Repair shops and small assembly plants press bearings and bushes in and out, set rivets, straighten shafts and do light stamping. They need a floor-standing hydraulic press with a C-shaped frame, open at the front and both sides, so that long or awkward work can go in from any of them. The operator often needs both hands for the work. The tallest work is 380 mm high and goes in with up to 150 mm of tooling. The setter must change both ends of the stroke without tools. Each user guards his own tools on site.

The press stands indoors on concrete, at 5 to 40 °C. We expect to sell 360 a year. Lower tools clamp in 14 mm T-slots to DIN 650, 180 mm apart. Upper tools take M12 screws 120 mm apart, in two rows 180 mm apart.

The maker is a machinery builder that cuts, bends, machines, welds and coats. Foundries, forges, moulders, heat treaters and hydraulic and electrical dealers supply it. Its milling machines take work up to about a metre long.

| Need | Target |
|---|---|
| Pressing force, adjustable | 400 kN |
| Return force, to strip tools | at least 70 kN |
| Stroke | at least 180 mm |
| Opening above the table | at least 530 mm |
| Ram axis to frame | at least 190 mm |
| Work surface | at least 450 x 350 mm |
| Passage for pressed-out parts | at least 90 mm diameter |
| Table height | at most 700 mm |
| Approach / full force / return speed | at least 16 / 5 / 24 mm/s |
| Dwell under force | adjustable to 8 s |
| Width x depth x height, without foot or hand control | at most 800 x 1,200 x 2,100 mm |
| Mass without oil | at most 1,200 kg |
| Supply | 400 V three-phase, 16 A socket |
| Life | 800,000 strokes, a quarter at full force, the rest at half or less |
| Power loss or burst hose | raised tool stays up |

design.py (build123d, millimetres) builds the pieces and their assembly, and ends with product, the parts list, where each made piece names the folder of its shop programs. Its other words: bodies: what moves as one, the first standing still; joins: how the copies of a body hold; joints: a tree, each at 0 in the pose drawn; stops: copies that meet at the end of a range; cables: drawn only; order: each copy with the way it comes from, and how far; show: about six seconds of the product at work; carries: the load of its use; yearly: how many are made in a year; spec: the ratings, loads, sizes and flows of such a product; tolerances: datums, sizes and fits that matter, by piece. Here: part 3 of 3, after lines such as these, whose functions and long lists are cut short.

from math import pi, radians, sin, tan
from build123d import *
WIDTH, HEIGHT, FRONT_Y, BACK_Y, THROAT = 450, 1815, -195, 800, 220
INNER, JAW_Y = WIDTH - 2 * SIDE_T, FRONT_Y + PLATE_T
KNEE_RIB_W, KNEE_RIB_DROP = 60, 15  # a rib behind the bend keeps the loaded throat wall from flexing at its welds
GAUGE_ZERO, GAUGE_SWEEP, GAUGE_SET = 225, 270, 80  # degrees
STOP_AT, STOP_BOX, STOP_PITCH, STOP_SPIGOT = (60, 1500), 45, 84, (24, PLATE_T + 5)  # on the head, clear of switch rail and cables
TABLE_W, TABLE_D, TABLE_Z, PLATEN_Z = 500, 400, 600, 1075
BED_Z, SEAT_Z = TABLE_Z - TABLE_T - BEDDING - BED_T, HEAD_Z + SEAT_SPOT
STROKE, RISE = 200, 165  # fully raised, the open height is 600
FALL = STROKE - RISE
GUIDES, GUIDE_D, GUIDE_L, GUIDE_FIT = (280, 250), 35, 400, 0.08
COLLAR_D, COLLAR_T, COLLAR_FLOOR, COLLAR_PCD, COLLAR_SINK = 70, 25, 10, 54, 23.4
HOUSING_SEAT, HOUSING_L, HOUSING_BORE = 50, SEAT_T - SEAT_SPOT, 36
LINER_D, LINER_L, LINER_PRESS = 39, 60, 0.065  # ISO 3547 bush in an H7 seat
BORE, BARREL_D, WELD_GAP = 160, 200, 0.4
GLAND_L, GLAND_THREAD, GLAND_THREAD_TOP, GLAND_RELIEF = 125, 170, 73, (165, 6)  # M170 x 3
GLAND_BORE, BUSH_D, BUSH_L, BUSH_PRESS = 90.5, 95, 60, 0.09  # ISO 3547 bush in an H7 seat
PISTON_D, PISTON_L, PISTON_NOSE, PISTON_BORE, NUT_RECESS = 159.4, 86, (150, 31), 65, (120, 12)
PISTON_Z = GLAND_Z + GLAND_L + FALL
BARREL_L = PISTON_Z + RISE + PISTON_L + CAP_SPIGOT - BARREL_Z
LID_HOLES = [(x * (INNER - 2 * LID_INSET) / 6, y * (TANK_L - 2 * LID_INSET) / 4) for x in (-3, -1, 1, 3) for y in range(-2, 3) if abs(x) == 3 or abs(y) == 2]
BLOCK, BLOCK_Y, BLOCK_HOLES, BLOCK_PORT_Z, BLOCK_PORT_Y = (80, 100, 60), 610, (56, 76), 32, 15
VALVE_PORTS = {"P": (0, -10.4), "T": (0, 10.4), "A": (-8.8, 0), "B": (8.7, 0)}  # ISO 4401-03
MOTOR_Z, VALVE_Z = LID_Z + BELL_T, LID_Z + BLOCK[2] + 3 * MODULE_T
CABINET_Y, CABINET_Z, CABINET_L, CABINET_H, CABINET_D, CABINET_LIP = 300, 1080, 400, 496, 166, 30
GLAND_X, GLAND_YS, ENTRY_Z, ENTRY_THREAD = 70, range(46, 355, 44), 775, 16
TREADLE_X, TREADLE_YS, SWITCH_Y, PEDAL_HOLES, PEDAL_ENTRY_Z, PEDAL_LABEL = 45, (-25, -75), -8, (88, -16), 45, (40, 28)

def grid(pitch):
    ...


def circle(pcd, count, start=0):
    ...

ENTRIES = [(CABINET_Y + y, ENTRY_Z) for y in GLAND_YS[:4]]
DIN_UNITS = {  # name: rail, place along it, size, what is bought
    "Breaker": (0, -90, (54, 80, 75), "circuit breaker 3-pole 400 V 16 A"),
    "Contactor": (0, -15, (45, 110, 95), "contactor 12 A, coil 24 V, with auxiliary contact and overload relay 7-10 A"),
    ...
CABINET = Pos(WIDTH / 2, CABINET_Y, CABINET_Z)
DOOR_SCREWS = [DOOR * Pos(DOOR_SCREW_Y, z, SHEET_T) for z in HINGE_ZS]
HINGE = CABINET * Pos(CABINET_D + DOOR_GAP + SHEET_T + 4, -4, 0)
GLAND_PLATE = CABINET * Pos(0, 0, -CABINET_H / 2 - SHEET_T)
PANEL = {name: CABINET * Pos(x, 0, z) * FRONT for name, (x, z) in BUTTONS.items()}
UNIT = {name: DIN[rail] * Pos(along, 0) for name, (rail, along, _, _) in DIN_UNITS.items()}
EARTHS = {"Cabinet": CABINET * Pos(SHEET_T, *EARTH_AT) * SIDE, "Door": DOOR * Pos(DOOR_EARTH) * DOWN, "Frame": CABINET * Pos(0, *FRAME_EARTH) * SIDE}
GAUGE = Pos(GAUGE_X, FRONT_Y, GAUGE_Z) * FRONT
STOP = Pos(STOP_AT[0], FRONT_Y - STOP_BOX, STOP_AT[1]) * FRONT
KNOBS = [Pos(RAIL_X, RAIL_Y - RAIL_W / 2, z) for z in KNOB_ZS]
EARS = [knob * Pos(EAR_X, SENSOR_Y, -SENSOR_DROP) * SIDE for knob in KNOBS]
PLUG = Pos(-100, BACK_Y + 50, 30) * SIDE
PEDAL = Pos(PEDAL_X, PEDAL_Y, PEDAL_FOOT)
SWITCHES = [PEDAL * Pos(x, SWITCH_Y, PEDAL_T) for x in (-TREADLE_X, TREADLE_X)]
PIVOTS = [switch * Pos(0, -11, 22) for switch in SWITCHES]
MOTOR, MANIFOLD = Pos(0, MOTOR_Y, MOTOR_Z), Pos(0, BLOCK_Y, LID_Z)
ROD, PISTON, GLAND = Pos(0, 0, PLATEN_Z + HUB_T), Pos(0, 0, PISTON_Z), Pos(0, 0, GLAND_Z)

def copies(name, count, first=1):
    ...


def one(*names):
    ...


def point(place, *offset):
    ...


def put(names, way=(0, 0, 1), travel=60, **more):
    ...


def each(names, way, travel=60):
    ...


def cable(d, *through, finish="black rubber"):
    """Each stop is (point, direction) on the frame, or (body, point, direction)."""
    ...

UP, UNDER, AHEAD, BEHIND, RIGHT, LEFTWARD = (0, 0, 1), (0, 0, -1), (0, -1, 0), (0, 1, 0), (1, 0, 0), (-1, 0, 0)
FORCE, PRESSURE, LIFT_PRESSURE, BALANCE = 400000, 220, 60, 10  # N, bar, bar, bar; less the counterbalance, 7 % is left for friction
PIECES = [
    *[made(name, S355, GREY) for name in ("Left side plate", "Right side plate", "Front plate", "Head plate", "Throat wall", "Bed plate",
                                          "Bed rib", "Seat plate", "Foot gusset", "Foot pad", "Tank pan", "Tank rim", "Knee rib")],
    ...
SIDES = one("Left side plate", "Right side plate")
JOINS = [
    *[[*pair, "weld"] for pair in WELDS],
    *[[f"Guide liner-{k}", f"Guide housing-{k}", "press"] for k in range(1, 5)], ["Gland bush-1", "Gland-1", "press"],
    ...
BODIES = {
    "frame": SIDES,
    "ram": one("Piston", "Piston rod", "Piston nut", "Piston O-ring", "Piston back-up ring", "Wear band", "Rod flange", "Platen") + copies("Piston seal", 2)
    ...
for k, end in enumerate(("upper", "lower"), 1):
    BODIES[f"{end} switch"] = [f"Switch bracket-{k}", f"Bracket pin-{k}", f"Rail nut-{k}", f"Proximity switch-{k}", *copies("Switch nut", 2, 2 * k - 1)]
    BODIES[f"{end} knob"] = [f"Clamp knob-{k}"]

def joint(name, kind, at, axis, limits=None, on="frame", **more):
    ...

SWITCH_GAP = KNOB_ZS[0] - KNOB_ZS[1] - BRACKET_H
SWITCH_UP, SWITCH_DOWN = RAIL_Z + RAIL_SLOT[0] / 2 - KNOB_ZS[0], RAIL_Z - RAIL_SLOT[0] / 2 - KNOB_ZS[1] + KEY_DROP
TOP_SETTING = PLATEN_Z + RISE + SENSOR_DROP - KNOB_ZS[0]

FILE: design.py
JOINTS = [
    joint("ram", "slide", point(PISTON), UP, [-FALL, RISE], holds_by=one("Piston seal", "Barrel")),  # held by the oil that this seal and the counterbalance valve trap, not by friction
    joint("pump drive", "hinge", point(MOTOR), UP),
    joint("gauge hand", "hinge", point(GAUGE), BEHIND, [0, GAUGE_SWEEP], holds_by="load"),
    joint("gauge knob", "hinge", point(GAUGE), BEHIND, [-GAUGE_SET, GAUGE_SWEEP - GAUGE_SET]),
    joint("down pedal", "hinge", point(PIVOTS[0]), RIGHT, [0, 5]), joint("up pedal", "hinge", point(PIVOTS[1]), RIGHT, [0, 5]),
    joint("start", "slide", point(PANEL["Start"]), BEHIND, [0, 3.4]), joint("stop", "slide", point(STOP), BEHIND, [0, 4]),
    joint("selector", "hinge", point(PANEL["Selector"]), BEHIND, [0, 90]),
    joint("door", "hinge", point(HINGE), UNDER, [0, 180], after={"lower door screw": 3780, "upper door screw": 3780}, holds_by="hand"),
    *[joint(f"{end} door screw", "screw", point(screw), RIGHT, [0, 3780], pitch=1, comes_out=True) for end, screw in zip(("lower", "upper"), DOOR_SCREWS)],
    joint("upper switch", "slide", point(KNOBS[0]), UP, [SWITCH_DOWN - SWITCH_GAP, SWITCH_UP],
          after={"upper knob": 180, "lower knob": 180, "lower switch": SWITCH_DOWN}, holds_by=["Switch bracket-1", "Switch rail-1"]),
    joint("lower switch", "slide", point(KNOBS[1]), UP, [SWITCH_DOWN, SWITCH_UP + SWITCH_GAP],
          after={"lower knob": 180, "upper knob": 180, "upper switch": SWITCH_UP}, holds_by=["Switch bracket-2", "Switch rail-1"]),
    joint("upper knob", "screw", point(KNOBS[0]), AHEAD, [0, 4500], on="upper switch", pitch=1, comes_out=True),
    joint("lower knob", "screw", point(KNOBS[1]), AHEAD, [0, 4500], on="lower switch", pitch=1, comes_out=True)]


TERMINALS = {  # upper row, lower row, from left to right
    "Breaker": ("in", "motor control"), "Contactor": ("13 in A1 A2", "out 14 95 96"), "Power supply": ("in PE", "+ -"),
    "Timer": ("A1 11", "14 A2"), "Limit relay": ("A1 11 21", "A2 14 22 24"),
    "Down relay": ("A1 11 21", "A2 12 24"), "Up relay": ("A1 11 21 31", "A2 12 24 34"),
    "Terminals": ("motor press lift gauge rest down up top supply stop 24V 0V PE mains", "0 1 2 3 4 5 6 7")}


def terminal(label):
    """'Unit.terminal' in the cabinet, and the way out of it."""
    name, mark = label.split(".")
    if name in EARTHS:
        return point(EARTHS[name], 5, 0, 1), LEFTWARD if name == "Door" else RIGHT
    if name in PANEL:
        return point(PANEL[name], -5 if mark in "13" else 5, 0 if mark in "12" else -6, -45), BEHIND
    (width, height, _), top = DIN_UNITS[name][2], mark in TERMINALS[name][0].split()
    row = TERMINALS[name][0 if top else 1].split()
    return point(UNIT[name], width * ((row.index(mark) + 0.5) / len(row) - 0.5), height / (2 if top else -2), 20), UP if top else UNDER


def into(stop):
    return stop[0], tuple(-v for v in stop[1])


def wire(start, end, colour="red"):
    start, end = terminal(start), terminal(end)
    a, b = Vector(start[0]), Vector(end[0])
    middle = (WIDTH / 2 + CABINET_D - 25, (a.Y + b.Y) / 2, (a.Z + b.Z) / 2)
    return cable(3, start, (middle, tuple((b - a).normalized())), into(end), finish=f"{colour} plastic")


def outlet(k):
    """From the terminal strip down through gland k."""
    return terminal(f"Terminals.{k}"), *[(point(GLAND_PLATE, GLAND_X, GLAND_YS[k], z), UNDER) for z in (10, -25)]


def entry(k):
    return [((x, *ENTRIES[k]), LEFTWARD) for x in (WIDTH / 2 + 25, INNER / 2)]


def hank(x, y, z, r=35):
    """Two turns of spare cable."""
    turn = [(1, 0, UNDER), (0, -1, LEFTWARD), (-1, 0, UP), (0, 1, RIGHT)]
    return [((x + u * r, y + 2 * k, z + v * r), way) for k, (u, v, way) in enumerate((turn * 3)[:11])]


CABLES = [
    cable(10, *outlet(7), ((240, 700, 500), UNDER), ((240, 830, 250), UNDER), ((120, BACK_Y + 50, 20), LEFTWARD), (point(PLUG, 0, 0, 90), LEFTWARD)),
    cable(10, *outlet(0), *entry(0), (point(MOTOR, 0, 125, 240), UNDER)),  # motor, 3P+E
    *[cable(6, *outlet(k), *entry(k), ((160, 530, 830), (-1, 1, 0)), ((x, BLOCK_Y, VALVE_Z + 85), UNDER)) for k, x in ((1, 60), (2, -60))],  # solenoids
    cable(7, *outlet(3), *entry(3), ((180, 460, 1000), UP), ((170, 150, 1740), AHEAD), ((130, -70, 1730), (-1, -1, 0)),
          ((STOP_AT[0] + 6, -130, 1620), UNDER), (point(STOP, 6, 0, -STOP_BOX - STOP_SPIGOT[1]), AHEAD)),  # emergency stop, and the gauge's wires
    cable(5, (point(STOP, -6, 0, -STOP_BOX - STOP_SPIGOT[1]), BEHIND), ((STOP_AT[0] - 6, -130, 1620), UP), ((10, -120, 1740), LEFTWARD),
          (point(GAUGE, 25, 10, -45), AHEAD)),  # gauge contacts, joined in the stop's box
    cable(10, *outlet(4), ((285, 520, 400), UNDER), ((280, 540, 130), UNDER), ((390, 585, 5), RIGHT), ((570, 500, 5), (1, -1, 0)), ((632, 373, 5), AHEAD),
          ((557, 175, 5), (-1, -2, 0)), ((440, -40, 5), (-1, -3, 0)), (point(PEDAL, 0, 25, PEDAL_ENTRY_Z), AHEAD), (point(PEDAL, 0, -12, PEDAL_ENTRY_Z), AHEAD)),  # pedal
    *[cable(5, (point(PEDAL, 0, -12, PEDAL_ENTRY_Z), AHEAD), (point(switch, 0, -11, 32), UNDER)) for switch in SWITCHES],
    *[cable(5, (body, point(ear, 0, 0, 44), RIGHT), (body, point(ear, 0, -50, 66), UNDER), ((350, 235, 760), UNDER), *hank(350, 245 + 30 * k, z),
            *[into(stop) for stop in outlet(5 + k)[::-1]])
      for k, (body, ear, z) in enumerate(zip(("upper switch", "lower switch"), EARS, (578, 490)))],  # stroke switches
    *[wire(*ends, "black") for ends in (("Terminals.mains", "Breaker.in"), ("Breaker.motor", "Contactor.in"), ("Contactor.out", "Terminals.motor"),
                                        ("Breaker.control", "Power supply.in"))],
    *[wire("Terminals.PE", end, "green") for end in ("Cabinet.PE", "Frame.PE", "Power supply.PE")],
    cable(3, terminal("Terminals.PE"), (point(CABINET, 100, 120, -60), AHEAD), (point(CABINET, 110, 50, -150), UNDER),
          (point(CABINET, 125, 60, -225), RIGHT), ("door", *into(terminal("Door.PE"))), finish="green plastic"),
    # 0 V
    *[wire(start, "Power supply.-", "blue") for start in ("Contactor.A2", "Lamp.2", "Terminals.0V")],
    *[wire(f"{name}.A2", "Terminals.0V", "blue") for name in ("Timer", "Down relay", "Up relay", "Limit relay")],
    # Start latches the contactor, which then feeds all valve controls; stop or overload drops it
    wire("Power supply.+", "Lamp.1"), wire("Power supply.+", "Terminals.supply"), wire("Terminals.stop", "Contactor.95"), wire("Contactor.96", "Start.1"),
    wire("Start.2", "Contactor.A1"), wire("Start.1", "Contactor.13"), wire("Contactor.14", "Contactor.A1"), wire("Contactor.14", "Terminals.24V"),
    # The limit relay picks up through the resting down pedal, and then holds itself through the lower switch and the gauge's contact:
    # at the set depth or pressure it drops, the valve centres, and the holding valve keeps the force. Links on the strip are left out
    wire("Terminals.rest", "Limit relay.A1"), wire("Terminals.gauge", "Limit relay.11"), wire("Limit relay.14", "Limit relay.A1"),
    # Each pedal pulls its relay, unless the other relay is in; the up pedal is fed through the upper switch
    wire("Terminals.down", "Limit relay.21"), wire("Limit relay.24", "Up relay.11"), wire("Up relay.12", "Down relay.A1"),
    wire("Terminals.up", "Down relay.11"), wire("Down relay.12", "Up relay.A1"),
    wire("Terminals.24V", "Down relay.21"), wire("Down relay.24", "Terminals.press"),
    wire("Terminals.24V", "Up relay.21"), wire("Up relay.24", "Terminals.lift"),
    # With the selector on, the dropped limit relay starts the dwell; the timer then pulls the up relay, which holds itself to the upper switch
    wire("Limit relay.22", "Selector.1"), wire("Selector.2", "Timer.A1"), wire("Terminals.top", "Timer.11"), wire("Timer.14", "Down relay.11"),
    wire("Terminals.top", "Up relay.31"), wire("Up relay.34", "Selector.3"), wire("Selector.4", "Down relay.11")]

# Thread lock goes on the gland, the rod flange, and all screws of cylinder, slide and power unit; bell housing, manifold,
# lid and clean-out screws are bedded in liquid sealant. Neither is a piece
ORDER = [
    put("Left side plate-1"), *each(one("Throat wall", "Seat plate", "Tank pan") + copies("Bed rib", 2) + SIDES[1:], RIGHT, 500),
    put("Tank rim-1", UP, 1400), put("Knee rib-1", BEHIND, 600), *each(one("Bed plate", "Front plate", "Head plate"), AHEAD, 500),
    put(copies("Foot gusset", 3), LEFTWARD, 120), put(copies("Foot gusset", 3, 4), RIGHT, 120),
    put(copies("Foot pad", 2), LEFTWARD, 120), put(copies("Foot pad", 2, 3), RIGHT, 120),
    {"group": "gland", "steps": [put("Gland-1"), put("Gland bush-1", UP, 80), *each(one("Rod seal", "Wiper"), UNDER), put("Gland O-ring-1"),
                                 {"put": one("Back-up ring"), "in_place": "opened"}]},
    {"group": "piston", "steps": [put("Piston-1"), put("Piston seal-1", UNDER), put("Piston seal-2"),
                                  {"put": one("Wear band"), "in_place": "opened"}]},
    {"group": "rod", "steps": [put("Piston rod-1"), put("Piston O-ring-1", UP, 80), {"put": one("Piston back-up ring"), "in_place": "opened"},
                               put("@gland", UP, 300), put("@piston", UP, 110), put("Piston nut-1")]},
    # The cap is tacked with its port in line with the barrel's
    {"group": "cylinder", "steps": [put("Barrel-1"), put("Cylinder cap-1"), put("@rod", UNDER, 240), put("Barrel flange-1", UNDER, 330)]},
    {"put": ["@cylinder"], "path": [[0, 0, -440], [0, -500, 0]]}, put(copies("Flange screw", 6), UNDER, 350), put("Rod flange-1", UNDER),
    *[step for k in range(1, 5) for step in (
        {"group": f"housing {k}", "steps": [put(f"Guide housing-{k}"), put(f"Guide liner-{k}", UP, 80), put(f"Guide wiper-{k}", UNDER),
                                            put(f"Grease nipple-{k}", BEHIND if k < 3 else AHEAD)]}, put(f"@housing {k}", UNDER, 250))],
    # The housings go in wet with epoxy; it sets with the platen raised, and only then are their screws tightened
    put(copies("Housing screw", 16), UNDER, 350),
    *[step for k in range(4, 0, -1) for step in (
        {"group": f"guide {k}", "steps": [put(f"Guide rod-{k}"), put(f"Guide collar-{k}", UNDER), put(f"Guide rod screw-{k}", UNDER)]},
        {"put": [f"@guide {k}"], "path": [[0, 0, -170], [0, -500, 0]]})],
    put("Platen-1", AHEAD, 450), put(copies("Platen screw", 8), UNDER),
    *[{"put": [name], "path": [[0, 0, 60], [u, v, 0], [2 * x, 0, 0]]} for name, (x, u, v) in
      zip(copies("Collar screw", 16), [(x, *at) for x, _ in grid(GUIDES) for at in circle(COLLAR_PCD, 4, 45)])],
    # The table hangs from the platen on parallels, and is lowered into its bedding until that has set
    {"put": one("Table bedding"), "in_place": "poured"}, put("Table-1", AHEAD, 450), put(copies("Table screw", 4)), put("Centre plug-1"),
    {"group": "power unit", "steps": [
        put("Tank lid-1"), put("Bell housing-1", UP, 150), put(one("Pump", "Pump shaft"), UNDER, 80), put(copies("Pump screw", 4), UNDER),
        put("Coupling-1", UP, 130), put(one("Motor", "Motor shaft"), UP, 80), *each(copies("Motor bolt", 4), UP, 42), put("Strainer-1", UNDER),
        put("Manifold-1"), put(copies("Manifold screw", 4), UP, 80), *each(one("Pump adapter", "Pump hose", "Return pipe"), UNDER),
        put("Elbow-1", LEFTWARD), put("Elbow-2", RIGHT), *each(one("Lift relief valve", "Holding valve", "Relief valve", "Solenoid valve"), UP),
        put(copies("Valve screw", 4), UP, 190), put("Breather-1")]},
    put("Tank gasket-1", BEHIND, 600), {"put": ["@power unit"], "path": [[0, 0, 100], [0, KNEE_RIB_W, 0], [0, 0, 1650]]},
    {"put": copies("Lid screw", len(LID_HOLES)), "path": [[0, 0, 450], [0, 600, 0]]},
    put("Drain plug-1", UNDER, 30), put("Level glass-1", BEHIND), put(copies("Level glass bolt", 2), BEHIND),
    *each(one("Drain valve", "Clean-out gasket", "Clean-out cover"), BEHIND), put(copies("Clean-out screw", 8), BEHIND),
    put(one("Cap tee", "Counterbalance valve"), BEHIND), put("Lift hose-1", BEHIND, 30), put("Press hose-1", BEHIND, 30),  # hoses are bent into place
    {"put": ["Gauge hose-1"], "path": [[-12, 0, 0], [0, 0, 150]]}, put("Gauge adapter-1", AHEAD, 110),
    put(one("Gauge case", "Gauge dial", "Gauge hand", "Gauge window", "Gauge knob"), AHEAD, 90), put("Name plate-1", AHEAD),
    put(one("Stop switch", "Stop button"), AHEAD), put(copies("Plate screw", 9), AHEAD), put("Warning plate-1", AHEAD),
    {"group": "cabinet", "steps": [
        put("Cabinet-1"), put("Cabinet roof-1"), put("Gland plate-1", UNDER), put(copies("Hinge pin leaf", 2), AHEAD), put(copies("Clinch stud", 7), LEFTWARD),
        {"put": copies("Clinch nut", 2), "path": [[-10, 0, 0], [0, -60, 0], [60, 0, 0]]},
        put(copies("DIN rail", 3), RIGHT, 200), *each(one("Toothed washer", "Earth lug"), RIGHT),
        put(copies("Stud nut", 7), RIGHT), put(one(*DIN_UNITS), RIGHT, 200),
        put("Pilot lamp-1", AHEAD), *[put(one(f"{name} switch", f"{name} {part}"), AHEAD) for name, part in
                                      (("Selector", "knob"), ("Start", "button"))],
        put(copies("Panel nut", 3), BEHIND, 50), put(copies("Legend plate", 3), AHEAD), put(copies("Cable gland", 8), UNDER),
        {"put": copies("Gland nut", 8), "path": [[0, 0, 25], [200, 0, 0]]}]},
    put(copies("Cable gland", 4, 9), RIGHT), put("@cabinet", RIGHT, 200), put(copies("Cabinet screw", 4), RIGHT),
    *each(["Toothed washer-3", "Earth lug-3", "Earth screw-1"], RIGHT, 200),
    {"group": "door", "steps": [put("Cabinet door-1"), put(copies("Hinge door leaf", 2), RIGHT), put("Clinch stud-8", RIGHT),
                                *each(["Toothed washer-2", "Earth lug-2", "Stud nut-8", "Door seal-1"], LEFTWARD)]},
    {"put": ["@door"], "turn": {"at": point(HINGE), "axis": UNDER, "angle": 90}, "path": [[0, 0, 17], [60, 0, 0]]}, put(copies("Door screw", 2), RIGHT),
    *[{"group": f"switch {k}", "steps": [put(f"Switch bracket-{k}"), put(f"Bracket pin-{k}", BEHIND), put(f"Proximity switch-{k}", LEFTWARD, 80),
                                         put(f"Switch nut-{2 * k - 1}", LEFTWARD), put(f"Switch nut-{2 * k}", RIGHT)]} for k in (1, 2)],
    {"group": "rail", "steps": [put("Switch rail-1"), put("Rail nut-1", UP, 260), put("Rail nut-2", UNDER, 200), put("@switch 1", AHEAD), put("@switch 2", AHEAD),
                                put(copies("Clamp knob", 2), AHEAD)]},
    put(copies("Standoff", 2), RIGHT), put("@rail", RIGHT, 120), put(copies("Rail washer", 2), RIGHT), put(copies("Rail screw", 2), RIGHT, 130),
    {"group": "pedal", "steps": [
        put("Pedal hood-1"), put("Cable gland-13", BEHIND), put("Gland nut-9", AHEAD),
        *[put([f"Foot switch-{k}", f"Treadle-{k}"], AHEAD, 150) for k in (1, 2)], put(copies("Pedal screw", 4), UNDER),
        put(copies("Rubber foot", 6), UNDER), put(copies("Pedal label", 2))]},
    put("@pedal"), put("Mains plug-1"), put("Top cover-1"), put(copies("Cover screw", 8)), put("Rear cover-1", BEHIND), put(copies("Cover screw", 8, 9), BEHIND)]

product = {
    "name": "Hydraulic C-frame press, 400 kN",
    "yearly": 360,
    "pieces": {name: piece for entry in PIECES for name, piece in entry.items()},
    "bodies": BODIES, "joins": JOINS, "joints": JOINTS, "cables": CABLES, "order": ORDER,
    "stops": [{"joint": "ram", "at": -FALL, "between": one("Piston", "Gland")}, {"joint": "ram", "at": RISE, "between": one("Piston", "Cylinder cap")},
              {"joint": "door", "at": 180, "between": one("Hinge door leaf", "Hinge pin leaf")}],
    "tolerances": {name: {"features": [{"at": [0, 0, z], "d": d, "size": band}]} for name, z, d, band in (
        ("Guide housing", HOUSING_L / 2, LINER_D, "H7"), ("Gland", GLAND_L - BUSH_L / 2, BUSH_D, "H7"), ("Barrel", BARREL_L / 2, BORE, "H8"))},
    "carries": [{"on": ["Table-1"], "newtons": 3000}],  # a tool set
    "show": [{"move": {"upper knob": 180, "lower knob": 180}, "seconds": 0.2},
             {"move": {"upper switch": TOP_SETTING, "lower switch": SWITCH_DOWN}, "seconds": 0.5},
             {"move": {"upper knob": 0, "lower knob": 0}, "seconds": 0.2},
             {"light": True, "move": {"start": 3, "pump drive": 360}, "seconds": 0.3},
             {"move": {"start": 0, "up pedal": 5, "pump drive": 720}, "seconds": 0.3},
             {"move": {"ram": RISE, "gauge hand": 10, "pump drive": 2520}, "seconds": 1.5, "steady": True},
             {"move": {"up pedal": 0, "down pedal": 5, "pump drive": 2880}, "seconds": 0.3},
             {"move": {"ram": -FALL, "pump drive": 5400}, "seconds": 2.2, "steady": True},
             {"move": {"gauge hand": GAUGE_SET, "pump drive": 5760}, "seconds": 0.4},
             {"move": {"down pedal": 0, "up pedal": 5, "gauge hand": 0, "ram": 0, "pump drive": 6480}, "seconds": 0.6}],
    "spec": {
        "size": [None, None, 1820], "grams": 1090000, "volts": 400, "watts": 4000,
        "work": [{"drive": "ram", "by": "fluid", "out": "ram", "travel": STROKE, "newtons": FORCE, "rated": round(PRESSURE / 10 * pi / 4 * BORE ** 2)}],
        # The forces on table and barrel act together and close inside the frame; neither reaches the floor
        "loads": [{"in": "Barrel-1", "bar": PRESSURE}, {"on": "Table-1", "newtons": FORCE, "way": UNDER, "at": [0, 0, TABLE_Z]},
                  {"on": "Barrel-1", "newtons": FORCE, "way": UP, "at": [0, 0, SEAT_Z]}],
        "flows": [{"of": "oil", "bar": bar, "in": point(MANIFOLD, *VALVE_PORTS[name], BLOCK[2] - 3), "out": out, "bore": 6}
                  for name, bar, out in (("A", PRESSURE, [0, 0, PISTON_Z + PISTON_L + 20]), ("B", LIFT_PRESSURE, [0, 60, PISTON_Z - 15]))]},
}
